**Background**

A yarn mill fills its creels by hand, two people to a 40 kg bobbin. It needs an overhead, hand-guided lift-assist manipulator, so that one operator can fetch a bobbin and set it on its pin. We are a small welding and machining shop and will build 12 a year. There is no money for dies or moulds, and our only bed longer than 2 m is a gantry router that takes light cuts.

**Goals**

- Carry 40 kg: yarn 470 mm across and 395 mm long, on a card core 435 mm long with a 75 mm bore.
- Place the bobbin's centre 600 to 1,800 mm above the floor, up to 1.9 m to either side of the runway's centreline.
- Lift at 0.25 m/s. Run along the runway at 0.4 m/s, over at least 1.8 m of a 3.2 m bay.
- Handle 150,000 bobbins a year for ten years.
- Works cost: at most 24,000 euros.

**Constraints**

- Runway: two aluminium crane rails, 90 x 150 mm with a 22 mm slot beneath, 890 mm apart, underside 2,900 mm above the floor.
- The creel pins rise 10 degrees toward the operator. A pin needs 185 mm of free core bore before the bobbin is let go.
- Nothing hangs lower than 150 mm above the floor.
- At most 360 kg without runway and bobbin.
- Supply: 230 V, 700 W, and air at 6.5 bar. Indoor air with lint; IP54.
- The bobbin stays held if power or air fails, and is released only when its weight has been set down.
- If the hoisting element breaks, the load stops within 100 mm.
- EN 14238, with a 50 kg proof load.

The designer's answer:

### What 40 kg at two metres does

The bobbin weighs 392 N. An arm that covers 1.9 m with some margin puts its centre 2.26 m from the root swivel: 392 x 2.26 = 886 N m. With my estimate of the arm's own weight, that becomes about 2.1 kN m at the root and 0.9 kN m at the first elbow. Carriage, arm and bobbin together weigh about 1.6 kN.

### Reaching out from a narrow runway

| Choice | Option | At the brief's limits | Result |
|---|---|---|---|
| Reach | Cross-travelling bridge | Needs rails 1.9 m out; ours are 0.445 m out | Out |
| | One rigid 1.9 m arm | A pin 0.5 m to the side lies 1.83 m ahead of the trolley, more than the travel asked for | Out |
| | Folding arm | Reaches near and far pins, with a straight push onto each | Chosen |
| Lift | Rod cylinder above the load | Over 1.2 m long when closed; 1.1 m is left under the rails | Out |
| | Rodless cylinder | Letting go removes a quarter of the load, so the arm jumps unless the pressure follows at once | Out |
| | Rope winch on a servo motor | Holds its height whatever the load | Chosen |
| Swivels | Four motors | Four more drives, though the operator is there to steer | Out on cost |
| | Free, with brakes | One brake design serves three joints | Chosen |
| Hold | Plain peg in the core | Friction of 0.3 gives 116 N and the slope takes 68 N; a jolt above 48 N / 40 kg = 1.2 m/s² lets it slide | Out |
| | Expanding mandrel | Teeth grip the core | Chosen |

A trolley carries a fixed mast, a carriage slides on it, and links of 950, 580 and 380 mm lead to the tool. On a pin that lies along the runway, the bobbin's centre gets no further out than the wrist: 950 + 580 + 380 = 1,910 mm. A link 1 of 870 mm would leave it 70 mm short of the 1.9 m. Link 2 steps up by 350 mm. Without that step, the same stroke would end with the bobbin's centre at 1,985 - 350 = 1,635 mm, short of the highest pins.

### A mast that takes only the tilt

The rope pulls on the root swivel's axis, so the mast takes the tilting moment and hardly any weight. It is a 180 x 100 x 5 mm tube with a section modulus of 90 cm³: 2.1 kN m / 90 cm³ = 23 MPa. At the lowest position its bending lowers the bobbin by about 12 mm.

Two size 30 profile rails guide four blocks, with 160 mm between the rows. Each block sees 2.1 / 0.16 / 2 = 6.6 kN, or an equivalent load of 9.3 kN with the arm at 45 degrees, against a rating of 38.7 kN. Welding warps the mast, so the rails lie on 8 mm bars that are milled to 6 mm afterwards. That is a light cut, which the router can take.

### What each axis asks and gets

| Axis | Asks | Gets |
|---|---|---|
| Travel | 365 kg x 0.5 m/s² = 183 N, plus rolling | 1.27 N m x 20 x 0.72 / 0.0625 m = 293 N |
| Lift | 1.6 kN; 1.7 kN in the proof test | 1.9 N m x 60 x 0.94 / 0.06 m = 1,785 N |
| Root and elbows | About 250 N m in the hardest travel stop | 290 N m; 272 with a worn lining |
| Wrist | About 20 N m in the same stop | 2 x 850 N x 0.4 x 0.059 m = 40 N m |
| Grip | 68 N down the slope, plus jolts | 750 N at the piston, about 2.4 kN at the jaws |

Travel is driven because a push at the handle would fold the free arm before it moved the trolley. A spring presses a 125 mm wheel against one rail's underside. The wheel sets are rated at 500 kg; I estimate 3.4 kN down and 1.1 kN up at full reach, so counter rollers run under the rail's lips.

The root and the first elbow turn on 50 mm taper bearings, the second elbow and the wrist on 40 mm ones. The first elbow is loaded hardest: 0.9 kN m over 67.5 mm between the outer rings' middles gives 13 kN on each bearing.

### Brakes that need air to let go

Disc springs push a lined ring into a 25 degree cone in the hubs of the root and both elbows: 6.4 kN x 0.4 x 48 mm / sin 25° = 290 N m. The 272 N m of a worn lining is only 9% above the estimated need: its friction must be measured, and the travel braked more softly if it falls short. Air on a 125 mm piston gives 7.8 kN against 6.6 kN of spring, so the arm locks when air fails. The price is that the brakes need about 5.5 bar to open.

### If the rope breaks

One 5 mm rope runs over 120 mm sheaves and a grooved drum. Its terminal breaks at 14 kN, almost eight times the rated pull. When the pull drops under 230 N, a spring lowers the rope's tie rod by 3 mm. That lets a valve vent two spring-applied catches, which together hold 5 kN on the guide rails.

### Letting go only on the pin

A cylinder drives a hardened 12 degree twin cone under four jaws, which open from 70 to about 83 mm. The cone is not self-locking, so pilot checks trap the air. The release valve gets current only while the load cell shows the bobbin set down. The mandrel droops 10 degrees to line up with the pins.

### Making a dozen a year

| Pieces | Material | Process |
|---|---|---|
| Trolley beams, mast, links | S355 hollow section | Sawn, coped, welded |
| Forks, gussets, tool plates | S355 plate | Laser-cut, welded; fork eyes bored afterwards |
| Hubs | S355 hollow bar | Turned; bearing seats bored after welding |
| Pins, jaws, twin cone | 42CrMo4 | Turned or milled; cone and jaws hardened |
| Brake bodies, pistons and covers, mandrel | 6061-T6 | Turned, then milled or drilled |
| Drum, sheaves | S355, acetal | Turned |
| Cabinet | DC01 sheet | Laser-cut, folded |
| Cell covers, control box | PA12 | Sintered from powder, no mould |

Guide rails, bearings, motors, drives, catches, cylinder and rotary union are bought.

### Lines, assembly and service

A spiral round the rope brings air and ten cores to the carriage. Hose and cable then run behind the links, and a rotary union takes them through the hollow wrist spindle. Mains cables run inside the mast.

The frames are welded, machined and painted first. The trolley runs into the rails, then come winch, mast and carriage, then the links from the root outward, then the tool, the rope end, the cabinet and the lines. Brake wear is taken up from outside with an adjuster. The rope is a wear part.

### Check against the brief

- **Payload, proof load:** 40 kg asks 1.6 kN of the rated 1,785 N, but friction in the guides and sheaves isn't counted yet. It must be, for 50 kg too; the 50 kg test is still to be done.
- **Height:** met for 600 to 1,800 mm: 505 to 1,985 mm, where the limit switch stops the lift. The grip rises with the load: for a pin at 1,800 mm it starts at about 1,660 mm, which is high for a short operator, and the buttons lie near 2.0 m. Both must come lower, or the mill be asked for a platform.
- **Side reach:** met for 1.9 m: 2.26 m for pins that point across the runway and 1.91 m for pins that lie along it.
- **Speeds:** met, 0.314 and 0.44 m/s for 0.25 and 0.4.
- **Travel in a bay:** met for 1.8 m: 1.94 m between the points where the end switch stops it.
- **Life:** 3 million swings needed. An estimated stress range of 71 MPa at the elbow welds allows 2 million x (100/71)³ = 5.6 million; to be tested. The rope's change interval and the bearings' life must still be worked out.
- **Cost:** not costed; to be added up against 24,000 euros before release. Free swivels, shared brake parts and tool-free processes serve it.
- **Runway:** met in size, with rails 890 mm apart and 2,900 mm up; their maker must confirm 3.4 kN per wheel set.
- **Creel pins:** met, with 10 degrees of droop and 212 mm of free core bore for the 185 needed.
- **Floor clearance:** met, 200 mm at the mast's foot, against 150.
- **Mass:** 275 kg was the first estimate; the drawn parts add up to about 324 kg. To be weighed.
- **Power:** to be tested. The planned currents give 2.9 A x 230 V = 667 W, and only if lift and travel never run at full power together. The controller must ensure that. The lift's motor shaft alone takes 1.6 kN x 0.314 m/s / 0.94 = 534 W; losses must be worked out, and the speed capped if need be.
- **IP54:** to be tested, with lint in the air.
- **Held without power or air:** to be tested for slow leaks.
- **Release only when set down:** provided; to be tested.
- **Rope failure:** about 45 mm while lowering, if the catches close in 0.05 s; to be tested.
- **EN 14238:** to be assessed.

Two more trade-offs remain. The handle's bent tube would meet link 3, so the wrist turns 290 degrees and no further. Shutting off the site's air does not set the rail catches; a slack rope does.

design.py (build123d, millimetres) builds the pieces and their assembly, and ends with product, the parts list, where each made piece names the folder of its shop programs. Its other words: bodies: what moves as one, the first standing still; joins: how the copies of a body hold; joints: a tree, each at 0 in the pose drawn; after: joints that move first; holds_by: the pair that keeps a setting, or hand, or load; stops: copies that meet at the end of a range; couples: gears, screws, belts and cables; followers: pushed along until they touch; springs: their two ends; cables: drawn only; order: each copy with the way it comes from, and how far; show: about six seconds of the product at work; stands: false if it is held, hung or bolted down; mounted: what a wall, door or bench holds; comes_out: pulls right out; bends: pressed aside as the other moves; carries: the load of its use; yearly: how many are made in a year; spec: the ratings, loads, sizes and flows of such a product; drives: what moves each axis; tools: tool points with their payload; unit: two parts of one bought reducer or screw; harnesses: wires and cables with their ends, holds and runs, cut to length. Part 1 of 6:

FILE: design.py
"""Overhead lift-assist manipulator: trolley, hanging mast, rope lift, folding arm and bobbin mandrel."""

import contextlib
import math

from build123d import *


UP, DOWN, RIGHT, LEFT, BACK, FRONT = (0, 0, 1), (0, 0, -1), (1, 0, 0), (-1, 0, 0), (0, 1, 0), (0, -1, 0)
SIDES = (-1, 1)
PRESS = 0.04  # interference of a press fit in metal; plastics take twice as much

# Runway; heights count from the mast's foot, which hangs 200 above the shop's floor
GAUGE, RUNWAY_Z = 890, 2700  # between the rails' middles; their underside
RUNWAY_W, RUNWAY_H, RUNWAY_WALL, RUNWAY_LIP, RUNWAY_SLOT, RUNWAY_ROOM = 90, 150, 5, 8, 22, 66
RUNWAY_L, TRAVEL = 3200, 1000  # one bay of the runway; travel each way
END_STOP_L, END_STOP_W, END_STOP_H, END_STOP_Z, WHEEL_SET_L = 50, 80, 40, 50, 144
END_BUFFER_D, END_BUFFER = 40, 50  # a pair takes the 35 J of full speed in 18 mm
CAM_T, CAM_W, CAM_PITCH, CAM_Z, CAM_SLOW, CAM_STOP, CAM_OVER = 3, 12, 14, 20, 300, 30, 25  # travel slows 300 and stops 30 before the buffers

# Mast
MAST_W, MAST_D, MAST_WALL, CAP_T = 180, 100, 5, 4
SEAT_W, SEAT_BAR, SEAT_T, SEAT_SHOULDER = 35, 8, 6, 5  # a flat bar under each guide rail, machined on the welded mast
DECK, HEAD_T, HEAD_W, HEAD_FRONT, HEAD_BACK = 2496, 12, 390, -80, 223  # the deck is the underside of the trolley's beams
MAST_Y, MAST_BACK, MAST_Z = SEAT_T + MAST_D / 2, SEAT_T + MAST_D, CAP_T
MAST_L = DECK - HEAD_T - MAST_Z
HEAD_BOLT_X, HEAD_BOLT_YS = 168, (-20, 45, 110, 175)
GUSSET_W, GUSSET_H, GUSSET_T = 110, 215, 6
RAIL_X, RAIL_Z, RAIL_L, RAIL_PITCH = 43, 70, 2160, 80  # profile rail, size 30
RAIL_W, RAIL_H, RAIL_SINK, BLOCK_H, BLOCK_W, BLOCK_L, BLOCK_GRID = 28, 26, 12, 45, 60, 97.4, 40
STOP_W, STOP_D, STOP_H, STOP_X, STOP_Y, STOP_BUFFER = 35, 30, 50, 113, 35, 20
LIFT_DOWN, LIFT_UP = 490, 1010
STRIKER_D, STRIKER_L = 16, 170  # meets the upper buffer while the folded arm is still below the winch
STATION_Z, ISOLATOR_Z = 1300, 1130  # on the mast's back, 1500 and 1330 above the floor
PEG_Y, PEG_Z, PEG_D, PEG_L, HOOK_X = 75, 2145, 12, 52, 132
BALANCER_D, BALANCER_T, BALANCER_DROP, BALANCER_LEAN = 88, 48, 150, 7

# Trolley
TROLLEY_Y, ANGLE_W, ANGLE_H, ANGLE_T, ANGLE_L, HANGER_T = 50, 90, 60, 5, 1100, 8
ANGLE_X = (GAUGE - HANGER_T) / 2
BEAM_W, BEAM_H, BEAM_WALL, BEAM_OFFSET = 80, 120, 4, 260
BEAM_L, BEAM_TOP = 2 * (ANGLE_X - ANGLE_T), DECK + BEAM_H
FRONT_BEAM_Y, REAR_BEAM_Y, FRAME_BOLT_X = TROLLEY_Y - BEAM_OFFSET, TROLLEY_Y + BEAM_OFFSET, 385
STRINGER_H, STRINGER_W, STRINGER_T, STRINGER_X, STRINGER_L = 100, 50, 5, 140, 2 * BEAM_OFFSET - BEAM_W
DOUBLER_W, DOUBLER_T, DOUBLER_END = STRINGER_W - STRINGER_T, 10, 30  # 3.3 kN on a front bolt bends it to 47 MPa
WHEELBASE, HANGER_L, HANGER_H, HANGER_PIN = 800, 160, 172, 55  # the pin lies this far under the rail
GUARD_T, GUARD_DROP = 6, 115
CHEEK_GAP, SHEAVE_CHEEK_T, SHEAVE_Z, SHEAVE_W, SHEAVE_SPACER = 27.6, 5, 2690, 21, 3
SHEAVE_RIM, KEEPER_D, ROPE_GAP = 132, 12, 1.5  # keepers and drum guards leave the rope no way out
TOW_ROOT, TOW_L, TOW_W, TOW_T, TOW_EYE_D = -395, 190, 60, 6, 20  # a snatch of 500 N from the festoon bends it to 20 MPa
TOW_CLAMP_X, TOW_CLAMP_W, TOW_CLAMP_L, TOW_CLAMP_T = -125, 30, 56, 12
INLET_X, INLET = -340, (64, 76, 44)  # the terminal box on the rear beam: width, length, height

# Travel drive
WHEEL_D, WHEEL_W, WHEEL_Y, WHEEL_SHAFT = 125, 50, -520, 14
WHEEL_Z = RUNWAY_Z - WHEEL_D / 2
CRADLE_OUT, CRADLE_IN, CRADLE_T, CRADLE_Z = -545, -395, 6, 2565
PIVOT_Y, PIVOT_Z, PIVOT_D = -395, 2645, 25
# The spring's 1.5 kN press the wheel on with 880 N: at a friction of 0.4 it pulls 300 N the way that unloads it, and 427 N the other way.
SPRING_X, SPRING_Y, SPRING_D, SPRING_WIRE, SPRING_COILS, SPRING_FREE, SPRING_FITTED = -413, -480, 32, 6, 5, 65, 55
SPRING_SEAT_T, SPRING_SPIGOT, JACK_HOLE, JACK_L = 3, 30, 12, 50
OUTBOARD_BORE, OUTBOARD_SPAN, OUTBOARD_T = 12, 48, 5.5  # oval flange bearing KFL001
WORM_W, WORM_OFFSET, WORM_FLANGE, MOTOR_D, MOTOR_L = 63, 30, 55, 114, 190

# Winch
ROPE_D, ROPE_CIRCLE, ROPE_GROOVE_R = 5, 120, 2.7  # drum and sheaves are 24 rope diameters across
WINCH_Y, WINCH_Z, SERVO_SQUARE, WINCH_PLATE_T, WINCH_RATIO = 270, 2405, 110, 10, 60
DRUM_SHAFT, DRUM_GAP, DRUM_L, DRUM_FLANGE_D, DRUM_FLANGE_T, DRUM_RELIEF, DRUM_LEAD = 25, 11, 86, 138, 6, 10, 6
DRUM_GROOVE_DEEP, DRUM_GROOVE_ANGLE = 2, 60  # depth of DIN 15061, and angle
WINCH_SPACER_L, WINCH_SPACER_R, WINCH_SPACER_AT, BEARING_PLATE_T = 103, 81, -30, 15
DRUM_BEARING_D, DRUM_BEARING_W, DRUM_BEARING_LIP, DRUM_BEARING_FLOAT = 47, 12, 42, 1  # 6005; it floats in its plate, as the gearbox locates the shaft
DRUM_WASHER_D, DRUM_WASHER_T, DRUM_WASHER_GAP = 31, 10, 1  # it bears on the inner ring alone, clear of the shaft's end

# Cabinet
CABINET_W, CABINET_H, CABINET_D, CABINET_X, CABINET_Z, SHEET_T, BEND_R, DOOR_RIM = 340, 250, 150, 10, 2572, 2, 2, 22
SHELL_W, SHELL_H, SHELL_D = CABINET_W - 2 * SHEET_T - 1, CABINET_H - 2 * SHEET_T - 0.4, CABINET_D - 2 * SHEET_T
PANEL_W, PANEL_H, PANEL_T, BOARD_POST, GASKET_T = 326, 230, 6, 12, 3
PANEL_Z = SHEET_T + PANEL_T
BOARD_T, BOARD_EDGE, CONTROLLER_W, CONTROLLER_H, TOOL_BOARD_W, TOOL_BOARD_H = 1.6, 5, 90, 130, 100, 72

# Arm
ROOT_Y, LINK_1, LINK_2, LINK_3, LOW_Z, RISE = -140, 950, 580, 380, 865, 350  # the links bring the wrist 1910 out, for pins that lie along the runway
J1, J2, J3, J4 = 0, 44, 15, -76  # each swivel's angle from the straight arm, as drawn
J1_SWING, J2_SWING, J3_SWING, J4_SWING, J4_MIDDLE = 90, 135, 120, 145, -144
TUBE_H, WIDE_TUBE, SLIM_TUBE, TUBE_WALL, POST_X, KNEE = 120, 100, 60, 3, 170, 105
# The elbow's 900 N m stress link 1's wall to 42 MPa at the forks' tails, with a range of 71 from side to side: five million swings at FAT 100.
LINK_1_WALL, BULKHEAD_T = 4, 6
HUB_D, HUB_H, ROOT_HUB_H, ROOT_HUB_Z, HUB_GAP = 110, 130, 230, 710, 2
FORK_D, FORK_T, FORK_EYE_T, ROOT_FORK_T, FORK_BEVEL = 160, 25, 18, 20, 8
ROOT_FORK = dict(tail=83, tail_w=FORK_D, thick=ROOT_FORK_T, step=FORK_D / 2 - 10)
LOW_FORK = dict(tail=215, tail_w=60, thick=FORK_T, step=138)
HIGH_FORK = dict(tail=245, tail_w=70, thick=FORK_T, step=100)
LINK_1_END, LINK_2_END = LINK_1 - LOW_FORK["step"] - CAP_T, LINK_2 - 62  # where the tubes end
NOSE_LEG, NOSE_T, NOSE_H, ELBOW_BUFFER, ROOT_BUFFER = 70, 8, 100, 30, 33
LUG_LONG, LUG_SHORT, LUG_T, LUG_H, LUG_PAD_W, LUG_PAD_H, PAD_T = 50, 30, 4, 110, 20, 72, 5
POST_PAD_H, POST_PAD_W, POST_PAD_T, POST_PAD_Z, ARM_PAD_L, ARM_PAD_H, ARM_PAD_X = 300, 40, 8, -52, 232, 88, 98
BLUE_D, BLUE_CAP_T, LINK_2_CHEEK_L = 186, 17, 90

# Inside the swivels
LARGE = dict(bore=50, outer=80, width=20, cup=15.5, sleeve=60, nut_d=70, nut_t=11)  # ISO 355 32010, DIN 981 KM10
SMALL = dict(bore=40, outer=68, width=19, cup=14.5, sleeve=50, nut_d=58, nut_t=9)  # ISO 355 32008, DIN 981 KM8
SLEEVE_L, SEAL_W, TOP_CONE, SKIRT_D, SKIRT_H, PIN_HEAD, PIN_HEAD_T, PIN_WALL, NUT_PITCH = 22, 8, 10, 104, 18, 20, 6, 5, 1.5
FOOT_SLEEVE_L, FOOT_COLLAR_D = 30, 72
NUT_RECESS_D, NUT_RECESS, HUB_ROOM, HUB_LAND = 85, 9, 96, 5
FORK_OUT = HUB_GAP + FORK_EYE_T  # from the hub's end to the fork's outer face

# Cone brakes of J1 to J3: 6.4 kN x 0.4 x 48 mm / sin 25 = 290 N m, and 272 after 0.4 of wear, against the 250 N m that the hardest travel stop, 427 N, asks of J1.
# 6.5 bar give 7.8 kN against the springs' 6.6, and draw the lining 0.3 clear. The adjuster takes up 1.2 of wear from outside
BRAKE_D, BRAKE_H, BRAKE_ROOF, BRAKE_BOLT_R = 150, 20, 5, 69
ADJUSTER_D, ADJUSTER_PITCH, ADJUSTER_FLATS, LOCK_NUT_T = 24, 1.5, 19, 6
BRAKE_LIFT = ADJUSTER_PITCH / 2  # each brake is set by screwing in until it touches, and backing off half a turn
PISTON_D, PISTON_T, PISTON_GAP, STEM_D, STEM_L, COVER_T, DOME_H = 125, 8, 3, 15, 38, 6, 18.5
PUSH_R, PUSH_D, PUSH_DEEP, BRAKE_CONE, RING_Z, RING_T, LINING_T = 41.5, 8, 3, 25, 1, 14, 2
DISC_D, DISC_BORE, DISC_T, DISC_H, DISCS = 80, 41, 2.25, 3.25, 3  # DIN 2093 C80, 5.2 high when free; in series
STACK_H = DISCS * DISC_H

# Carriage
CARRIAGE_T, CARRIAGE_Z, CARRIAGE_H, BLOCK_ROWS = 15, 825, 290, 160
FACING_W, FACING_DEEP = 176, 3  # the blocks' seat, milled once the carriage is welded
WING_LOW, WING_HIGH, WING_X, WING_TOP_X, BUFFER_X = -107, 30, 140, 126, 98  # from the carriage's middle
CHEEK_X, CHEEK_T, CHEEK_L = 110, 12, 92
LIFT_PLATE_D, LIFT_PLATE_T, STANDOFF_L, STANDOFF_R, COLLAR_D, COLLAR_H = 152, 10, 24, 54, 128, 46
CELL_Z, CELL_W, CELL_H, CELL_T, CELL_COVER_T, TIE_D = 1220, 66, 88, 20, 26, 20
LIFT_PLATE_Z = ROOT_HUB_Z + ROOT_HUB_H + FORK_OUT + STANDOFF_L
COLLAR_TOP = LIFT_PLATE_Z + LIFT_PLATE_T + COLLAR_H
SPIRAL_R, SPIRAL_TURNS, SPIRAL_END_H = 53, 15.75, 20

# Slack-rope trip: under 230 N of pull a spring drops the tie rod, and the valve over it vents the two rail catches.
TRIP_DROP, TRIP_FLANGE_D, TRIP_FLANGE_T, TRIP_X, TRIP_NECK, COLLAR_ROOF = 3, 70, 4, 28, 16, 8
TRIP_SPRING_D, TRIP_WIRE, TRIP_COILS, TRIP_FREE = 30, 3, 4, 53
TRIP_TURN, CHECK_HEX_L = -15, 8  # the valve stands turned, so that the non-return valve in its inlet clears the collar's screws

# Wrist
WRIST_D, WRIST_Z, WRIST_H, WRIST_CAP_D, WRIST_CAP_T, WRIST_BOLT_R = 90, 1146, 158, 122, 12, 39.5
WRIST_CONE, WRIST_SPAN, SPINDLE_BORE, SWIVEL_D, SWIVEL_H = 11, 83, 25, 60, 46
WRIST_DISC_D, WRIST_DISC_T, WRIST_STOP_R, WRIST_STOP_AT = 136, 6, 78, 45
WRIST_LUG, WRIST_BUFFER_D, WRIST_BUFFER = 16, 15, 20  # a swing of 6 J squeezes a buffer by 6 mm, at 2 kN
THRUSTER_X, THRUSTER_Y, THRUSTER_D, THRUSTER_H, THRUSTER_STEM = 58, -12, 50, 26, 10  # 6.5 bar in its 46 bore give 1030 N against the spring's 850
THRUSTER_DROP = LOCK_NUT_T + 2.5  # its nose stands this far out under the plate: it is screwed in or out to set the gap, and locked
HOOP_D, HOOP_R, HOOP_RISE, HOOP_RUN = 20, 40, 45, 30

# Tool
TOP_Z, LOWER_Z, TOOL_PLATE_W, TOOL_PLATE_D, TOOL_PLATE_T, TOOL_BOLTS = 1127, 1060, 190, 150, 10, (156, 116)
COLUMN_D, COLUMN_SPIGOT, SIDE_X, SIDE_T, SIDE_Y, WEB_H = 66, 40, 58, 5, 60, 120
SHELF_Z, SHELF_T, HANDLE_ARM_T = 1032, 8, 8
BOW_D, BOW_WALL, BOW_R, BOW_Y, BOW_START, BOW_RIGHT, BOW_TOP, BOW_LOW = 25, 2.5, 50, 150, 62, 210, 1155, 630
HANDLE_X, GRIP_D, GRIP_WALL, FOOT_SQUARE, HANDLE_HEAD_D, HANDLE_HEAD_H, HANDLE_CELL = -238, 30, 3, 35, 70, 45, 25
HANDLE_ROD_D, HANDLE_CELL_D, GRIP_BUSH_D, GRIP_BUSH_L, PLUG_FLANGE, HEEL_FLANGE = 16, 44, 18, 12, 4, 8
HEAD_WALL_R, LEAD_SLOT_W, LEAD_SLOT_DEEP = 29, 8, 17
STRIP_Z, STRIP_L, STRIP_W, STRIP_T = 20, 290, 14, 3  # the enabling strip, from the grip's lower end
BOX_X, BOX_Y, BOX_W, BOX_H, BOX_D, BOX_WALL = -132, 105, 132, 84, 104, 3
VALVE_X, VALVE_Y, VALVE_Z, VALVE_W, VALVE_H, VALVE_D = -152, -16, 940, 84, 76, 45
MANDREL_Y, MANDREL_Z, DROOP = -125, 835, 10  # the mandrel droops as a creel pin rises
MANDREL_D, MANDREL_L, MANDREL_BORE, MANDREL_PLATE, MANDREL_PLATE_T = 70, 235, 40, 140, 15
FLANGE_D, FLANGE_T, FLANGE_CIRCLE, SPIGOT_D, SPIGOT_L = 120, 15, 100, 63, 4  # bolt circle and register of ISO 9409-1-100-6-M8
CONE_ANGLE, CONE_L, CONE_LAND, STROKE = 12, 45, 6, 30
JAW_FROM, JAW_L, JAW_T, JAW_FOOT, JAW_TOOTH, GARTER_D, GARTER_DEEP = 65, 110, 12, 14, 5, 2.5, 7
CYLINDER_SQUARE, CYLINDER_L, CYLINDER_GRID, ROD_OUT, ROD_HOLE = 54.5, 75, 38, 7, 24  # ISO 21287, 40 bore
ROD_THREAD, ROD_PITCH, ROD_THREAD_L = 10, 1.25, 19  # ISO 21287
BOBBIN_D, BOBBIN_L, CORE_BORE, CORE_D, CORE_OUT, BOBBIN_OFF = 470, 395, 75, 90, 20, 250


# ---------------------------------------------------------------- features

def sin(degrees):
    return math.sin(math.radians(degrees))


def cos(degrees):
    return math.cos(math.radians(degrees))


def tan(degrees):
    return math.tan(math.radians(degrees))


def at(origin, z=UP, x=None):
    """A place whose own z, and x if given, point these ways."""
    return Location(Plane(origin, x_dir=x or (RIGHT if abs(tuple(z)[0]) < 1e-9 else None), z_dir=z))


def circle_of(radius, count, z, start=0):
    return [(radius * cos(start + 360 * k / count), radius * sin(start + 360 * k / count), z) for k in range(count)]


def grid_of(width, height, z, x=0, y=0):
    return [(x + i * width / 2, y + j * height / 2, z) for i in SIDES for j in SIDES]


PITCH = {3: 0.5, 4: 0.7, 5: 0.8, 6: 1, 8: 1.25, 10: 1.5, 12: 1.75, 16: 2}
G18, G18_PITCH = 9.728, 0.907  # ISO 228 G1/8


def drilled(spots, d, depth, along=DOWN, **more):
    """Rows of a hole table. More: sink (a countersink's diameter), ream, blind, pointed, pitch."""
    return [dict(at=tuple(spot), along=tuple(along), d=d, depth=depth, **more) for spot in spots]


def tapped(spots, d, depth, along=DOWN, pitch=None, **more):
    return drilled(spots, d, depth, along, pitch=pitch or PITCH[d], **more)


def tap_drill(hole):
    """Diameter and depth of the drill under a thread; a blind one runs on for four pitches."""
    return round(hole["d"] - hole["pitch"] + 0.001, 1), hole["depth"] + 4 * hole["pitch"] * hole.get("blind", False)


def rod(d, start, length, along=UP, mode=Mode.ADD):
    with Locations(at(start, along)):
        Cylinder(d / 2, length, align=(Align.CENTER, Align.CENTER, Align.MIN), mode=mode)


def block(x0, x1, y0, y1, z0, z1, mode=Mode.ADD):
    with Locations(((x0 + x1) / 2, (y0 + y1) / 2, (z0 + z1) / 2)):
        Box(abs(x1 - x0), abs(y1 - y0), abs(z1 - z0), mode=mode)


def slab(width, height, radius, thick, plane=Plane.XY, mode=Mode.ADD):
    with BuildSketch(plane) as sketch:
        RectangleRounded(width, height, radius)
    extrude(sketch.sketch, amount=thick, mode=mode)


def prism(corners, thick, plane=Plane.XY, radius=0, mode=Mode.ADD):
    with BuildSketch(plane) as sketch:
        Polygon(*corners, align=None)
        if radius:
            fillet(sketch.vertices(), radius)
    extrude(sketch.sketch, amount=thick, dir=plane.z_dir, mode=mode)


def hexagon(across, z, height, mode=Mode.ADD):
    with BuildSketch(Plane.XY.offset(z)) as sketch:
        RegularPolygon(across / 2, 6, major_radius=False)
    extrude(sketch.sketch, amount=height, mode=mode)


def turned(*corners, mode=Mode.ADD):
    """Revolves corners (diameter, z) about z; a third number chamfers that corner."""
    points, outline = [Vector(c[0] / 2, c[1]) for c in corners], []
    for k, (corner, point) in enumerate(zip(corners, points)):
        near = points[k - 1], points[(k + 1) % len(points)]
        outline += [point + (p - point).normalized() * corner[2] for p in near] if len(corner) > 2 else [point]
    with BuildSketch(Plane.XZ) as sketch:
        Polygon(*outline, align=None)
    revolve(sketch.sketch, Axis.Z, mode=mode)


def box_tube(width, height, wall, length, plane):
    """EN 10219 hollow section, with corners of twice the wall."""
    with BuildSketch(plane) as sketch:
        RectangleRounded(width, height, 2 * wall)
        RectangleRounded(width - 2 * wall, height - 2 * wall, wall, mode=Mode.SUBTRACT)
    extrude(sketch.sketch, amount=length)


def folded(width, height, length, plane):
    """Sheet folded to a U, open toward the plane's y, and centred on the plane."""
    with BuildSketch(plane) as sketch:
        with Locations((0, height)):
            RectangleRounded(width, 2 * height, BEND_R + SHEET_T)
            RectangleRounded(width - 2 * SHEET_T, 2 * (height - SHEET_T), BEND_R, mode=Mode.SUBTRACT)
            Rectangle(2 * width, 2 * height, align=(Align.CENTER, Align.MIN), mode=Mode.SUBTRACT)
    extrude(sketch.sketch, amount=length / 2, both=True)


def cut(*tables):
    for hole in (h for table in tables for h in table):
        rod(hole["d"], hole["at"], hole["depth"], hole["along"], Mode.SUBTRACT)
        if hole.get("blind") and "pitch" in hole:
            core, depth = tap_drill(hole)
            rod(core, hole["at"], depth, hole["along"], Mode.SUBTRACT)
        if hole.get("pointed"):
            core, depth = tap_drill(hole) if "pitch" in hole else (hole["d"], hole["depth"])
            with Locations(at(hole["at"], hole["along"]) * Pos(0, 0, depth)):
                Cone(core / 2, 0, 0.3 * core, align=(Align.CENTER, Align.CENTER, Align.MIN), mode=Mode.SUBTRACT)
        if "sink" in hole:
            with Locations(at(hole["at"], hole["along"])):
                Cone(hole["sink"] / 2, hole["d"] / 2, (hole["sink"] - hole["d"]) / 2, align=(Align.CENTER, Align.CENTER, Align.MIN), mode=Mode.SUBTRACT)


def bush(outer, bore, length, edge=0.4):
    with BuildPart() as part:
        turned((bore, 0, edge), (outer, 0, edge), (outer, length, edge), (bore, length, edge))
    return part.part


def pad(width, height, thick, radius=3):
    with BuildPart() as part:
        slab(width, height, radius, thick)
    return part.part


def clip(spot, normal, along, d, **how):
    """A P-clip for a line of diameter d that passes over this spot. More: path, its screw's way out, if that is not straight."""
    aside = Vector(normal).cross(Vector(along)) * (d / 2 + 7)
    return dict(screw=tuple(Vector(spot) - aside), line=tuple(Vector(spot) + Vector(normal) * (d / 2 + 1)), normal=normal, along=along, d=d, how=how)


def clip_holes(clips, wall, **more):
    return [h for c in clips.values() for h in tapped([c["screw"]], 3, wall, tuple(-Vector(c["normal"])), **more)]


def port(by, spot, out, row=None):
    """A socket, hose fitting or lead outlet that stands on this spot of a bought unit."""
    high = {"fitting": 12, "lead": 4}.get(by, 8)
    return dict(by=by, spot=spot, out=out, row=row, high=high, mouth=tuple(Vector(spot) + Vector(out) * high))


def sockets(ports):
    for p in ports.values():
        kind = p["by"].split()
        if kind[0] == "pluggable":
            wide, deep = float(kind[1]) * int(kind[2]) + 1, 3 * float(kind[1])
            with Locations(at(p["spot"], p["out"], p["row"])):
                Box(wide + 2, deep + 2, p["high"], align=(Align.CENTER, Align.CENTER, Align.MIN))
                Box(wide, deep, p["high"], align=(Align.CENTER, Align.CENTER, Align.MIN), mode=Mode.SUBTRACT)
        else:
            outer, bore = {"fitting": (11, 6), "lead": (9, 0), "M8": (8, 6), "M12": (12, 9), "M17": (17, 9)}[kind[0]]
            rod(outer, p["spot"], p["high"], p["out"])
            if bore:
                rod(bore, p["spot"], p["high"], p["out"], Mode.SUBTRACT)


# ---------------------------------------------------------------- standard parts

def make_cap_screw(d, length):
    head, key = {3: (5.5, 2.5), 4: (7, 3), 5: (8.5, 4), 6: (10, 5), 8: (13, 6), 10: (16, 8)}[d]
    with BuildPart() as part:
        turned((0, -length), (d, -length, d / 14), (d, 0), (head, 0), (head, d, d / 10), (0, d))
        hexagon(key, d / 2, d, Mode.SUBTRACT)
    return part.part


def make_button_screw(d, length):
    head, key = {3: (5.7, 2), 4: (7.6, 2.5), 5: (9.5, 3), 6: (10.5, 4)}[d]
    with BuildPart() as part:
        turned((0, -length), (d, -length, d / 10), (d, 0), (head, 0), (head, 0.08 * d), (0.9 * head, 0.22 * d), (0.8 * d, 0.55 * d), (0, 0.55 * d))
        hexagon(key, 0.2 * d, d, Mode.SUBTRACT)
    return part.part


def make_sunk_screw(d, length):
    with BuildPart() as part:
        turned((0, -length), (d, -length, d / 10), (d, -0.62 * d), (2.24 * d, 0), (0, 0))
        hexagon({4: 2.5, 5: 3, 6: 4, 8: 5}[d], -0.4 * d, d, Mode.SUBTRACT)
    return part.part


def make_set_screw(d, length):
    with BuildPart() as part:
        turned((0, -length), (d, -length, d / 10), (d, 0), (0, 0))
        hexagon(d / 2, -d / 2, d, Mode.SUBTRACT)
    return part.part


ACROSS = {4: 7, 6: 10, 10: 16, 12: 18, 16: 24}


def make_bolt(d, length):
    with BuildPart() as part:
        turned((0, -length), (d, -length, 0.6), (d, 0), (0, 0))
        hexagon(ACROSS[d], 0, {6: 4, 10: 6.4, 12: 7.5, 16: 10}[d])
    return part.part


def make_nut(d):
    body, whole = {4: (3.2, 5), 6: (5.2, 7), 10: (8.4, 11.4), 12: (10.8, 14.4), 16: (14.8, 19.6)}[d]
    with BuildPart() as part:
        hexagon(ACROSS[d], 0, body)
        turned((0, body), (0.94 * ACROSS[d], body), (0.8 * ACROSS[d], whole), (0, whole))
        rod(d, (0, 0, 0), whole, mode=Mode.SUBTRACT)
    return part.part


WASHERS = {6: (12, 6.4, 1.6), 16: (30, 17, 3)}  # ISO 7089: outside, bore, thickness
LOAD_WASHER = 37, 13, 3  # ISO 7093


def make_washer(size):
    return bush(*size, 0.1)


def make_dowel(d, length):
    with BuildPart() as part:
        turned((0, 0), (d, 0, d / 10), (d, length, d / 10), (0, length))
    return part.part


def make_eye_bolt(d):
    """DIN 580; the eye's middle lies 2.25 d above the collar's seat."""
    with BuildPart() as part:
        turned((0, -1.6 * d), (d, -1.6 * d, 0.6), (d, 0), (2.5 * d, 0), (2.5 * d, 0.4 * d), (1.5 * d, 0.75 * d), (0, 0.75 * d))
        with Locations(at((0, 0, 2.25 * d), FRONT)):
            Torus(1.7 * d, 0.48 * d)
    return part.part


def make_buffer(d, high, thread, tip=None):
    with BuildPart() as part:
        turned((0, -thread - 4), (thread, -thread - 4, 0.6), (thread, 0), (d, 0), (d, 3), (tip or d, high, 2), (0, high))
    return part.part


def make_o_ring(bore, cord):
    with BuildPart() as part:
        Torus((bore + cord) / 2, cord / 2)
    return part.part


def make_clip(d):
    with BuildPart() as part:
        block(-5, 5, -5, d / 2 + 7, 0, 2)
        rod(d + 2, (-5, d / 2 + 7, d / 2 + 1), 10, RIGHT)
        cut(drilled([(-5, d / 2 + 7, d / 2 + 1)], d, 10, RIGHT), drilled([(0, 0, 2)], 3.3, 2))
    return part.part


def make_gland(cable):
    """M16, its seal drawn tight round the cable."""
    with BuildPart() as part:
        turned((0, -8), (16, -8), (16, 0), (15.2, 0), (15.2, 5.5), (21, 5.5), (21, 19), (15.2, 25), (0, 25))
        hexagon(19, 0, 3.5)
        rod(cable, (0, 0, -8), 33, mode=Mode.SUBTRACT)
    return part.part


def make_panel_nut(d, across, high):
    with BuildPart() as part:
        hexagon(across, 0, high)
        rod(d, (0, 0, 0), high, mode=Mode.SUBTRACT)
    return part.part


RIVET_NUTS = {4: (6, 3.5, 13), 8: (11, 6, 18)}  # by thread: hole, start and end of the thread


def make_rivet_nut(d):
    """Closed-end, with a flush head; the bulge that is upset behind the wall is left off"""
    hole, _, end = RIVET_NUTS[d]
    with BuildPart() as part:
        turned((d, 0), (hole + 1, 0), (hole, -0.5), (hole, -end - 2, 0.5), (0, -end - 2), (0, -end), (d, -end))
    return part.part


def rivet_holes(spots, d, wall, along):
    return drilled(spots, RIVET_NUTS[d][0], wall, along, sink=RIVET_NUTS[d][0] + 1)


def make_earth_stud():
    with BuildPart() as part:
        turned((0, 0), (8, 0), (8, 1), (4, 1), (4, 8, 0.4), (0, 8))
    return part.part


TEE_PORTS = {"in": port("fitting", (8, 0, 19), RIGHT), "out": port("fitting", (-8, 0, 19), LEFT)}


def swivel_fitting(ports):
    with BuildPart() as part:
        turned((0, -6), (G18, -6, 0.5), (G18, 0), (10, 0), (10, 19), (0, 19))
        hexagon(13, 0, 6)
        rod(12, (-8, 0, 19), 16, RIGHT)
        sockets(ports)
        cut(drilled([(0, 0, -6)], 3.5, 25, UP), *[drilled([p["spot"]], 4, 11, tuple(-Vector(p["out"]))) for p in ports.values()])
    return part.part


def make_tee():
    return swivel_fitting(TEE_PORTS)


def make_elbow():
    return swivel_fitting({"in": TEE_PORTS["in"]})


def raceway(size):
    """Diameters of a taper bearing's outer raceway, at the cup's back and front."""
    return size["outer"] - 11.5, size["outer"] - 4


def make_cup(size):
    with BuildPart() as part:
        turned((raceway(size)[0], 0), (size["outer"], 0, 1), (size["outer"], size["cup"]), (raceway(size)[1], size["cup"]))
    return part.part


def make_cone(size):
    """The inner ring with the envelope of its rollers and cage."""
    small, large = (d - 0.08 for d in raceway(size))
    with BuildPart() as part:
        turned((size["bore"], 0), (small, 0), (large, size["cup"]), (large - 9, size["cup"] + 1), (large - 9, size["width"]), (size["bore"], size["width"], 1))
    return part.part


def make_seal(size):
    shaft, outer = size["sleeve"], size["outer"]
    with BuildPart() as part:
        turned((shaft + 4, 0), (outer, 0, 0.7), (outer, SEAL_W, 0.7), (outer - 5, SEAL_W), (outer - 5, 2), (shaft + 6, 2), (shaft + 6, 7.5), (shaft + 3, 7.5), (shaft, 6), (shaft, 5.4), (shaft + 3, 2))
    return part.part


def make_locknut(size):
    with BuildPart() as part:
        turned((size["bore"], 0), (size["nut_d"], 0, 2), (size["nut_d"], size["nut_t"], 0.5), (size["bore"], size["nut_t"]))
        with PolarLocations(size["nut_d"] / 2, 4):
            Box(5, 6, 3 * size["nut_t"], mode=Mode.SUBTRACT)
    return part.part


# ---------------------------------------------------------------- runway and trolley

END_STOP_Y = WHEELBASE / 2 + WHEEL_SET_L / 2 + TRAVEL + END_BUFFER  # from the runway's middle to each stop's face
END_BOLT = END_STOP_L - 18
SIDE_ROLLER_D, SIDE_ROLLER_Y = RUNWAY_SLOT - 0.6, 60
# Rollers and clevises let the switch's gap run from 1.7 to 3.3; it is sure of the cams to 3.9.
END_SWITCH_L, END_SWITCH_T, END_SWITCH_GAP, END_SWITCH_SLOT = 72, 22, 2.5, 4
END_SWITCH_Y = END_SWITCH_T / 2 - ANGLE_L / 2  # from the trolley's middle
CAM_HOLES = drilled([(x, 0, CAM_T) for x in (15 - CAM_SLOW, -CAM_SLOW / 2, 0)], 4.5, CAM_T, sink=8.96)
RUNWAY_HOLES = (drilled([(RUNWAY_W / 2, s * (END_STOP_Y + END_BOLT), END_STOP_Z) for s in SIDES], 11, RUNWAY_W, LEFT)
                + tapped([(RUNWAY_W / 2, END_SWITCH_Y + s * (TRAVEL + h["at"][0]), CAM_Z) for s in SIDES for h in CAM_HOLES], 4, RUNWAY_WALL, LEFT))


def make_runway_rail():
    inner, half = RUNWAY_W / 2 - RUNWAY_WALL + 0.2, RUNWAY_L / 2
    with BuildPart() as part:
        slab(RUNWAY_W, RUNWAY_H, 4, RUNWAY_L, Plane(at((0, half, RUNWAY_H / 2), FRONT)))
        for x, z0, z1 in ((RUNWAY_SLOT / 2, 0, RUNWAY_LIP), (inner, RUNWAY_LIP, RUNWAY_LIP + RUNWAY_ROOM), (inner, RUNWAY_LIP + RUNWAY_ROOM + RUNWAY_WALL, RUNWAY_H - 20),
                          (inner, RUNWAY_H - 16, RUNWAY_H - RUNWAY_WALL), (9, RUNWAY_H - RUNWAY_WALL, RUNWAY_H)):  # slot, wheel room, web, slot for the roof hangers
            block(-x, x, -half, half, z0, z1, Mode.SUBTRACT)
        cut(RUNWAY_HOLES)
    return part.part


END_STOP_HOLES = drilled([(END_STOP_W / 2, END_BOLT, 0)], 11, END_STOP_W, LEFT) + tapped([(0, 0, 0)], 8, 16, BACK, blind=True)


def make_end_stop():
    with BuildPart() as part:
        block(-END_STOP_W / 2, END_STOP_W / 2, 0, END_STOP_L, -END_STOP_H / 2, END_STOP_H / 2)
        cut(END_STOP_HOLES)
    return part.part


def make_end_cam():
    """The long strip slows the travel and the tab stops it; at the other end of the rail the tab lies in the other track."""
    tab = CAM_PITCH + CAM_W / 2
    with BuildPart() as part:
        prism([(-CAM_SLOW, -CAM_W / 2), (CAM_OVER, -CAM_W / 2), (CAM_OVER, tab), (-CAM_STOP, tab), (-CAM_STOP, CAM_W / 2), (-CAM_SLOW, CAM_W / 2)], CAM_T, radius=2)
        cut(CAM_HOLES)
    return part.part


END_SWITCH_X = (RUNWAY_W - GAUGE) / 2 + CAM_T + END_SWITCH_GAP  # its sensing face
END_SWITCH_SCREWS = [(13 - END_SWITCH_L, s * 10, 0) for s in SIDES]
END_SWITCH_PORTS = {"out": port("lead", (30 - END_SWITCH_L, 0, END_SWITCH_T), UP)}


def make_end_switch():
    """Its two slots set the gap to the cams."""
    with BuildPart() as part:
        slab(END_SWITCH_L - 2, 2 * CAM_PITCH + CAM_W, 3, END_SWITCH_T, Plane(at((-END_SWITCH_L / 2 - 1, 0, 0))))
        for track in (-1, 0, 1):
            rod(CAM_W - 3, (0, track * CAM_PITCH, END_SWITCH_T / 2), 2, LEFT)
        sockets(END_SWITCH_PORTS)
        with BuildSketch():
            with Locations(*END_SWITCH_SCREWS):
                SlotCenterToCenter(END_SWITCH_SLOT, 4.5)
        extrude(amount=END_SWITCH_T, mode=Mode.SUBTRACT)
    return part.part


def wheel_set(side_rollers):
    """Four wheels on the rail's lips, four counter rollers beneath, and a clevis."""
    with BuildPart() as part:
        block(-9, 9, -WHEEL_SET_L / 2, WHEEL_SET_L / 2, -22, 62)
        block(-14, 14, -25, 25, -HANGER_PIN - 20, -10)
        block(-HANGER_T / 2 - 0.3, HANGER_T / 2 + 0.3, -25, 25, -HANGER_PIN - 20, -24, Mode.SUBTRACT)
        for s in SIDES:
            for y, z, d in ((s * 42, RUNWAY_LIP + 28, 56), (s * 56, -12.2, 24)):
                rod(12, (-30, y, z), 60, RIGHT)
                rod(d, (14, y, z), 22, RIGHT)
                rod(d, (-14, y, z), 22, LEFT)
        for y in side_rollers:
            rod(SIDE_ROLLER_D, (0, y, 0.5), RUNWAY_LIP - 1)
        cut(drilled([(14, 0, -HANGER_PIN)], 16.2, 28, LEFT))
    return part.part


def make_wheel_set():
    """On the drive's side: two upright rollers run in the rail's slot, and take the 240 N with which the drive skews the trolley."""
    return wheel_set([s * SIDE_ROLLER_Y for s in SIDES])


def make_floating_wheel_set():
    """On the other side: it is free by 2 each way, for errors of the gauge."""
    return wheel_set([])


ANGLE_CLIPS = {"travel": clip((45, 0, 380), FRONT, LEFT, 8), "mains": clip((45, 0, 300), FRONT, LEFT, 8), "side": clip((0, 30, 60), LEFT, UP, 8), "rear": clip((45, 0, -200), FRONT, LEFT, 8)}
END_ANGLE_CLIPS = {name: clip((60, ANGLE_T, z), BACK, DOWN, 6) for name, z in (("rear", 90), ("front", -80))}
ANGLE_BOLTS = drilled([(ANGLE_X - FRAME_BOLT_X, 0, s * BEAM_OFFSET) for s in SIDES], 11, ANGLE_T, BACK)
END_ANGLE_HOLES = ANGLE_BOLTS + clip_holes(END_ANGLE_CLIPS, ANGLE_T)
DRIVE_ANGLE_HOLES = ANGLE_BOLTS + drilled([(SPRING_X + ANGLE_X, 0, TROLLEY_Y - SPRING_Y)], 11, ANGLE_T, BACK) + clip_holes(ANGLE_CLIPS, ANGLE_T)


def angle_bar(width, height, wall, length, holes=()):
    """An angle along z, with its heel on the axis."""
    with BuildPart() as part:
        prism([(0, 0), (width, 0), (width, wall), (wall, wall), (wall, height), (0, height)], length, Plane.XY.offset(-length / 2))
        cut(holes)
    return part.part


def make_end_angle():
    return angle_bar(ANGLE_W, ANGLE_H, ANGLE_T, ANGLE_L, END_ANGLE_HOLES)


def make_drive_angle():
    return angle_bar(ANGLE_W, ANGLE_H, ANGLE_T, ANGLE_L, DRIVE_ANGLE_HOLES)


BEAM_END_HOLES = drilled([(s * FRAME_BOLT_X, 0, BEAM_WALL) for s in SIDES], 11, BEAM_WALL)
CABINET_SCREWS = [(s * 152, y, 0) for s, high in zip(SIDES, (12, -30)) for y in (-62, high)]  # all four lie open in the wired cabinet
SPIRAL_HEAD_Y, REGULATOR_X, REGULATOR_Y = ROOT_Y - SPIRAL_R - FRONT_BEAM_Y - 14, 270, 12  # on the front beam's underside
SPIRAL_END_SCREWS, REGULATOR_SCREWS = [(s * 16, 0, 0) for s in SIDES], [(s * 28, REGULATOR_Y, 0) for s in SIDES]
FRONT_BEAM_CLIPS = {"bus": clip((170, -20, 0), DOWN, RIGHT, 6), "limit": clip((215, 0, 0), DOWN, FRONT, 6),
                    "ends": clip((-205, -15, BEAM_H), UP, BACK, 6), "station": clip((215, 0, BEAM_H), UP, (-sin(45), cos(45), 0), 6)}
CABINET_NUTS = rivet_holes([(CABINET_X + x, -BEAM_W / 2, CABINET_Z - DECK + y) for x, y, _ in CABINET_SCREWS], 8, BEAM_WALL, BACK)
RESISTOR_AT, RESISTOR_L = (-320, 0, BEAM_H), 165  # the lift's braking resistor lies outside the sealed cabinet
RESISTOR_SCREWS = [(s * (RESISTOR_L / 2 - 8), 0, 0) for s in SIDES]
FRONT_BEAM_HOLES = (BEAM_END_HOLES + CABINET_NUTS + tapped([Vector(RESISTOR_AT) + spot for spot in RESISTOR_SCREWS], 4, BEAM_WALL)
                    + tapped([(x, SPIRAL_HEAD_Y, 0) for x, _, _ in SPIRAL_END_SCREWS] + [(REGULATOR_X + x, 0, 0) for x, _, _ in REGULATOR_SCREWS], 4, BEAM_WALL, UP)
                    + clip_holes(FRONT_BEAM_CLIPS, BEAM_WALL))
REAR_BEAM_CLIPS = {"motor": clip((-115, 0, BEAM_H), UP, FRONT, 8), "encoder": clip((-80, 0, BEAM_H), UP, BACK, 6),
                   "mains": clip((-225, -18, 0), DOWN, LEFT, 8), **{f"air {k}": clip((x, -BEAM_W / 2, 108), FRONT, RIGHT, 6, path=[(0, -20, 0), (0, 0, 300)]) for k, x in enumerate((-300, -110, 70, 240))}}
INLET_SCREWS = [(0, s * (INLET[1] / 2 + 5), 0) for s in SIDES]
REAR_BEAM_HOLES = BEAM_END_HOLES + clip_holes(REAR_BEAM_CLIPS, BEAM_WALL) + tapped([(INLET_X + y, 0, BEAM_H) for _, y, _ in INLET_SCREWS], 4, BEAM_WALL)


def cross_beam(holes):
    with BuildPart() as part:
        box_tube(BEAM_W, BEAM_H, BEAM_WALL, BEAM_L, Plane(at((-BEAM_L / 2, 0, BEAM_H / 2), RIGHT, BACK)))
        cut(holes)
    return part.part


def make_front_beam():
    return cross_beam(FRONT_BEAM_HOLES)


def make_rear_beam():
    return cross_beam(REAR_BEAM_HOLES)


TOW_CLAMP_SCREWS = [(0, s * (TOW_CLAMP_L / 2 - 6), 0) for s in SIDES]
TOW_LINES = {"air": (-9, 6), "cable": (9, 8)}  # place across the clamp, and diameter
TOW_ARM_HOLES = tapped([(TOW_CLAMP_X, y, TOW_T) for _, y, _ in TOW_CLAMP_SCREWS], 5, TOW_T)


def make_tow_arm():
    """Reaches out under the rail. The first carrier of the site's festoon is shackled to its eye, so that the lines pull nothing."""
    nose = TOW_CLAMP_X - TOW_CLAMP_W / 2
    with BuildPart() as part:
        prism([(0, -TOW_W / 2), (0, TOW_W / 2), (nose, TOW_W / 2), (-TOW_L, TOW_EYE_D - 2), (-TOW_L, 2 - TOW_EYE_D), (nose, -TOW_W / 2)], TOW_T, radius=6)
        cut(TOW_ARM_HOLES, drilled([(TOW_EYE_D - TOW_L, 0, 0)], TOW_EYE_D, TOW_T, UP))
    return part.part


def make_tow_clamp():
    """One of two halves, its ribbed bores drawn tight round the hose and the cable."""
    with BuildPart() as part:
        slab(TOW_CLAMP_W, TOW_CLAMP_L, 3, TOW_CLAMP_T)
        cut(drilled(TOW_CLAMP_SCREWS, 5.5, TOW_CLAMP_T, UP), *[drilled([(-TOW_CLAMP_W / 2, y, 0)], d, TOW_CLAMP_W, RIGHT) for y, d in TOW_LINES.values()])
    return part.part


INLET_PORTS = {name: port("lead", (x, s * (INLET[1] / 2 + 16), 20), (0, s, 0)) for name, x, s in (("in", -14, -1), ("out", 16, 1), ("earth", -16, 1))}


def make_inlet_box():
    """The site's cable ends on its terminals."""
    width, length, height = INLET
    with BuildPart() as part:
        slab(width, length, 6, height)
        chamfer(part.edges().group_by(Axis.Z)[-1], 2)
        slab(20, length + 20, 2, UNIT_EAR)
        for p in INLET_PORTS.values():
            rod(17, p["spot"], 16, tuple(-Vector(p["out"])))  # glands
        sockets(INLET_PORTS)
        cut(drilled(INLET_SCREWS, 4.5, UNIT_EAR, UP))
    return part.part


STRINGER_CLIPS = {"feed": clip((-STRINGER_H / 2, 28, 165), LEFT, (0, -sin(40), -cos(40)), 8)}
# Both flanges are drilled, so that one piece serves left and right.
STRINGER_HOLES = [h for s in SIDES for h in drilled([(s * STRINGER_H / 2, HEAD_BOLT_X - STRINGER_X, y - TROLLEY_Y) for y in HEAD_BOLT_YS], 17.5, STRINGER_T, (-s, 0, 0))]
STRINGER_HOLES += clip_holes(STRINGER_CLIPS, STRINGER_T)


def make_stringer():
    with BuildPart() as part:
        block(-STRINGER_H / 2, STRINGER_H / 2, 0, STRINGER_W, -STRINGER_L / 2, STRINGER_L / 2)
        block(STRINGER_T - STRINGER_H / 2, STRINGER_H / 2 - STRINGER_T, STRINGER_T, STRINGER_W, -STRINGER_L / 2, STRINGER_L / 2, Mode.SUBTRACT)
        cut(STRINGER_HOLES)
    return part.part


DOUBLER_L, DOUBLER_Y = HEAD_BOLT_YS[-1] - HEAD_BOLT_YS[0] + 2 * DOUBLER_END, (HEAD_BOLT_YS[0] + HEAD_BOLT_YS[-1]) / 2
DOUBLER_HOLES = drilled([(HEAD_BOLT_X - STRINGER_X - STRINGER_T, y - DOUBLER_Y, DOUBLER_T) for y in HEAD_BOLT_YS], 17.5, DOUBLER_T)


def make_doubler():
    """Lies on a stringer's lower flange, and leads the pull of the mast's bolts into the web."""
    with BuildPart() as part:
        block(0, DOUBLER_W, -DOUBLER_L / 2, DOUBLER_L / 2, 0, DOUBLER_T)
        cut(DOUBLER_HOLES)
    return part.part


HANGER_HOLES = drilled([(0, RUNWAY_Z - HANGER_PIN - DECK, HANGER_T)], 16.5, HANGER_T)


def make_hanger():
    with BuildPart() as part:
        prism([(-50, 0), (50, 0), (HANGER_L / 2, 70), (HANGER_L / 2, HANGER_H), (-HANGER_L / 2, HANGER_H), (-HANGER_L / 2, 70)], HANGER_T, radius=3)
        cut(HANGER_HOLES, drilled([(PIVOT_Y - TROLLEY_Y + WHEELBASE / 2, PIVOT_Z - DECK, HANGER_T)], PIVOT_D + 0.2, HANGER_T))
    return part.part


def make_drop_guard():
    """Its head rides clear inside the rail: it catches the trolley if a wheel set fails. The end buffer passes over it."""
    with BuildPart() as part:
        prism([(-35, -GUARD_DROP), (88, -GUARD_DROP), (88, -75), (35, -15), (8, -15), (8, 11), (30, 11), (30, 27), (-30, 27), (-30, 11), (-8, 11), (-8, -15), (-35, -15)], GUARD_T, radius=3)
    return part.part


FLAG_X, FLAG_Z = ANGLE_W - ANGLE_X, DECK - ANGLE_T
FLAG_HOLES = tapped([(END_SWITCH_X - x - FLAG_X, RUNWAY_Z + CAM_Z + y - FLAG_Z, 0) for x, y, _ in END_SWITCH_SCREWS], 4, HANGER_T, UP)


def make_flag():
    """Carries the travel's end switch past the cams on the rail."""
    with BuildPart() as part:
        prism([(-25, 0), (0, 0), (32, 72), (32, 250), (2, 250), (2, 82), (-25, 30)], HANGER_T, radius=3)
        cut(FLAG_HOLES)
    return part.part


SHEAVE_YS = ROOT_Y + ROPE_CIRCLE / 2, WINCH_Y + SERVO_SQUARE / 2 + WINCH_PLATE_T + DRUM_GAP + DRUM_L / 2 - ROPE_CIRCLE / 2
PIN_KEEPER, PIN_FLANGE_D, PIN_FLANGE_T = 14, 38, 4  # a screw through the pin's flange keeps it from turning
SHEAVE_PIN_HOLES = drilled([(0, -PIN_KEEPER, -PIN_FLANGE_T)], 4.5, PIN_FLANGE_T, UP)

SHEAVE_CHEEK_HOLES = drilled([(y, SHEAVE_Z - BEAM_TOP, SHEAVE_CHEEK_T) for y in SHEAVE_YS], 15, SHEAVE_CHEEK_T, ream=True) + tapped([(y, SHEAVE_Z - BEAM_TOP - PIN_KEEPER, 0) for y in SHEAVE_YS], 4, SHEAVE_CHEEK_T, UP)
KEEPER_OFFSET = (SHEAVE_RIM / 2 + ROPE_GAP + KEEPER_D / 2) * cos(45)  # over the middle of the rope's wrap
KEEPER_YS = [y + s * KEEPER_OFFSET for s, y in zip(SIDES, SHEAVE_YS)]
SHEAVE_CHEEK_HOLES += drilled([(y, SHEAVE_Z - BEAM_TOP + KEEPER_OFFSET, 0) for y in KEEPER_YS], 6.6, SHEAVE_CHEEK_T, UP)


def make_sheave_cheek():
    (front, rear), axle, toe, heel = SHEAVE_YS, SHEAVE_Z - BEAM_TOP, FRONT_BEAM_Y - 5, KEEPER_YS[1] + 10
    top = axle + KEEPER_OFFSET + 10
    with BuildPart() as part:
        prism([(toe, 0), (rear + 25, 0), (heel, top - 20), (heel, top), (heel - 20, top), (rear - 30, axle + 22), (rear - 90, 50),
               (front + 130, 50), (front + 30, axle + 22), (KEEPER_YS[0] + 10, top), (KEEPER_YS[0] - 8, top), (toe, 25)], SHEAVE_CHEEK_T, radius=4)
        for k in (-1, 0, 1):
            slab(70, 22, 10, SHEAVE_CHEEK_T, Plane(at(((front + rear) / 2 + 90 * k, 25, 0))), Mode.SUBTRACT)  # lighten it
        cut(SHEAVE_CHEEK_HOLES)
    return part.part


def make_rope_keeper():
    return bush(KEEPER_D, 6.2, CHEEK_GAP)


def make_sheave():
    root, rim, mid, seat = ROPE_CIRCLE - ROPE_D, SHEAVE_RIM, SHEAVE_W / 2, 32 - 2 * PRESS
    with BuildPart() as part:
        turned((seat, 0, 0.5), (rim, 0, 1), (rim, mid - 3), (root, mid - 3), (root, mid + 3), (rim, mid + 3), (rim, SHEAVE_W, 1), (seat, SHEAVE_W, 0.5),
               (seat, SHEAVE_W - 9), (28, SHEAVE_W - 9), (28, 9), (seat, 9))  # seats for two bearings 6002
        fillet([e for e in part.edges().filter_by(GeomType.CIRCLE) if abs(e.radius - root / 2) < 0.01], ROPE_GROOVE_R)
    return part.part


PIN_GRIP = CHEEK_GAP + 2 * SHEAVE_CHEEK_T + 0.6


def make_sheave_pin():
    with BuildPart() as part:
        turned((0, -PIN_FLANGE_T), (PIN_FLANGE_D, -PIN_FLANGE_T, 0.5), (PIN_FLANGE_D, 0), (14.98, 0),
               (14.98, PIN_GRIP), (14.3, PIN_GRIP), (14.3, PIN_GRIP + 1.1), (14.98, PIN_GRIP + 1.1), (14.98, PIN_GRIP + 5, 1), (0, PIN_GRIP + 5))  # DIN 471 groove
        cut(SHEAVE_PIN_HOLES)
    return part.part


def make_circlip():
    with BuildPart() as part:
        turned((14.3, 0), (19, 0), (19, 1), (14.3, 1))
        block(8, 11.5, -4, 4, 0, 1)
        block(0, 12, -0.6, 0.6, 0, 1, Mode.SUBTRACT)
        cut(drilled([(9.6, s * 2.3, 1) for s in SIDES], 1.7, 1))
    return part.part


def make_sheave_spacer():
    return bush(20, 15.2, SHEAVE_SPACER, 0.2)


# ---------------------------------------------------------------- winch; its own z is the drum's axis, from the gearbox's face

GEARBOX_SCREWS = circle_of(50, 4, 0, 45)
WINCH_PLATE_HOLES = tapped(circle_of(WINCH_SPACER_R, 3, WINCH_PLATE_T, WINCH_SPACER_AT), 8, WINCH_PLATE_T)


def make_winch_plate():
    with BuildPart() as part:
        prism([(-88, DECK - WINCH_Z), (-88, -48), (-74, -62), (74, -62), (88, -48), (88, DECK - WINCH_Z)], WINCH_PLATE_T, radius=4)
        cut(WINCH_PLATE_HOLES, drilled(GEARBOX_SCREWS, 9, WINCH_PLATE_T, UP), drilled([(0, 0, 0)], 70.3, WINCH_PLATE_T, UP))
    return part.part


GEARBOX_HOLES = tapped(GEARBOX_SCREWS, 8, 16)
SERVO_STACK = 85, 195, 245, 268  # along the motor: its flange, the brake, the encoder, the end
SERVO_PORTS = {"power": port("M17 6", (175, 0, 0), UP), "encoder": port("M12 8", (140, 0, 0), UP)}


def servo_length(start, end, square, room):
    """One length of the servo's square case, bored for the rotor."""
    slab(square, square, 10, end - start, Plane(at((start, 0, -SERVO_SQUARE / 2), RIGHT, BACK)))
    rod(room, (start, 0, -SERVO_SQUARE / 2), end - start - 6, RIGHT, Mode.SUBTRACT)


def make_lift_gearbox():
    with BuildPart() as part:
        slab(SERVO_SQUARE, SERVO_SQUARE, 8, -SERVO_SQUARE)
        servo_length(SERVO_SQUARE / 2, SERVO_STACK[0], SERVO_SQUARE - 16, 50)
        rod(70, (0, 0, 0), 5)
        cut(GEARBOX_HOLES, drilled([(0, 0, 5)], 32.1, 100), drilled([(0, 0, -SERVO_SQUARE / 2)], 19.1, SERVO_STACK[0], RIGHT))
    return part.part


def make_lift_stator():
    with BuildPart() as part:
        servo_length(*SERVO_STACK[:2], SERVO_SQUARE, 53)
        sockets(SERVO_PORTS)
        cut(drilled([(0, 0, -SERVO_SQUARE / 2)], 19.1, SERVO_STACK[1], RIGHT))
    return part.part


def make_lift_brake():
    with BuildPart() as part:
        servo_length(*SERVO_STACK[1:3], SERVO_SQUARE - 2, 30)
        cut(drilled([(0, 0, -SERVO_SQUARE / 2)], 19.1, SERVO_STACK[2], RIGHT))
    return part.part


def make_lift_encoder():
    with BuildPart() as part:
        servo_length(*SERVO_STACK[2:], SERVO_SQUARE, 40)
    return part.part


def make_lift_rotor():
    with BuildPart() as part:
        rod(19, (16.1, 0, -SERVO_SQUARE / 2), SERVO_STACK[2] - 7, RIGHT)
        rod(52, (SERVO_STACK[0] + 2, 0, -SERVO_SQUARE / 2), 100, RIGHT)
    return part.part


DRUM_Z = WINCH_PLATE_T + DRUM_GAP
BEARING_PLATE_Z = WINCH_PLATE_T + WINCH_SPACER_L
LIFT_SHAFT_END = BEARING_PLATE_Z + DRUM_BEARING_W - DRUM_WASHER_GAP
LIFT_SHAFT_HOLES = tapped([(0, 0, LIFT_SHAFT_END)], 10, 22, blind=True, pointed=True)  # centre thread DIN 332 M10


def make_lift_shaft():
    """The bearing slides on by hand, and the end screw clamps it, the collar and the drum to the shoulder."""
    seat, journal = DRUM_SHAFT + 0.015, DRUM_SHAFT - 0.02  # k6 in the drum, g6 in the bearing
    with BuildPart() as part:
        turned((0, -95), (32, -95), (32, DRUM_Z), (seat, DRUM_Z), (seat, DRUM_Z + DRUM_L), (journal, DRUM_Z + DRUM_L), (journal, LIFT_SHAFT_END, 0.5), (0, LIFT_SHAFT_END))
        block(0, DRUM_SHAFT / 2 + 3, -3.98, 3.98, DRUM_Z + 10, DRUM_Z + 73)  # DIN 6885 key 8 x 7
        cut(LIFT_SHAFT_HOLES)
    return part.part


DRUM_ROOT = ROPE_CIRCLE - ROPE_D
DRUM_CREST, DRUM_BARREL = DRUM_ROOT + 2 * DRUM_GROOVE_DEEP, (DRUM_FLANGE_T + DRUM_RELIEF, DRUM_L - DRUM_FLANGE_T - DRUM_RELIEF)
DRUM_KEY, DRUM_KEYWAY = 8, DRUM_SHAFT / 2 + 3.3  # DIN 6885
DRUM_ANCHOR, ANCHOR_RADII = DRUM_FLANGE_T + DRUM_RELIEF / 2, (34, 48)  # from the outboard face
ANCHOR_SCREWS = tapped([(0, r, DRUM_L) for r in ANCHOR_RADII], 6, DRUM_ANCHOR, blind=True, pointed=True)  # they pinch the rope's end by 1 mm
DRUM_HOLES = drilled([(0, DRUM_ROOT / 2, DRUM_L - DRUM_ANCHOR)], 6, 34, FRONT, blind=True, pointed=True) + ANCHOR_SCREWS
DRUM_HOLES += drilled(circle_of(36, 6, 0, 150)[:5], 30, DRUM_L, UP)  # lighten it


def drum_blank():
    (start, end), relief = DRUM_BARREL, DRUM_ROOT - 1
    with BuildPart() as part:
        turned((DRUM_SHAFT, 0, 1), (DRUM_FLANGE_D, 0, 1), (DRUM_FLANGE_D, DRUM_FLANGE_T), (relief, DRUM_FLANGE_T), (relief, start), (DRUM_CREST, start), (DRUM_CREST, end), (relief, end),
               (relief, DRUM_L - DRUM_FLANGE_T), (DRUM_FLANGE_D, DRUM_L - DRUM_FLANGE_T), (DRUM_FLANGE_D, DRUM_L, 1), (DRUM_SHAFT, DRUM_L, 1))
    return part.part


def make_drum():
    """The groove is left-handed, so that the dead turns lie outboard, at the anchor."""
    half, lip = DRUM_GROOVE_ANGLE / 2, DRUM_CREST / 2 + 0.2
    x, z = DRUM_ROOT / 2 + ROPE_GROOVE_R * (1 - sin(half)), ROPE_GROOVE_R * cos(half)
    flare = z + (lip - x) * tan(half)
    with BuildPart() as groove:
        with BuildLine():
            Helix(DRUM_LEAD, DRUM_LEAD, ROPE_CIRCLE / 2, lefthand=True)
        with BuildSketch(Plane.XZ):
            with BuildLine():
                ThreePointArc((x, -z), (DRUM_ROOT / 2, 0), (x, z))
                Polyline((x, z), (lip, flare), (lip, -flare), (x, -z))
            make_face()
        sweep(is_frenet=True)
    with BuildPart() as part:
        add(drum_blank())
        for z in range(DRUM_BARREL[0] - DRUM_LEAD, DRUM_BARREL[1] + 1, DRUM_LEAD):
            with Locations((0, 0, z)):
                add(groove.part, mode=Mode.SUBTRACT)
        block(0, DRUM_KEYWAY, -DRUM_KEY / 2, DRUM_KEY / 2, 0, DRUM_L, Mode.SUBTRACT)
        cut(DRUM_HOLES)
    return part.part


def make_drum_collar():
    return bush(32, DRUM_SHAFT + 0.2, BEARING_PLATE_Z - DRUM_Z - DRUM_L)


def make_drum_washer():
    return bush(DRUM_WASHER_D, 10.5, DRUM_WASHER_T)


GUARD_D = 2 * (WINCH_SPACER_R - ROPE_GAP) - ROPE_CIRCLE - ROPE_D


def make_winch_spacer():
    """Its thick middle reaches between the drum's flanges, and keeps a slack rope in the groove."""
    start, end = DRUM_GAP + DRUM_FLANGE_T + 2, DRUM_GAP + DRUM_L - DRUM_FLANGE_T - 2
    with BuildPart() as part:
        turned((9, 0, 0.4), (18, 0, 0.4), (18, start), (GUARD_D, start, 1), (GUARD_D, end, 1), (18, end), (18, WINCH_SPACER_L, 0.4), (9, WINCH_SPACER_L, 0.4))
    return part.part
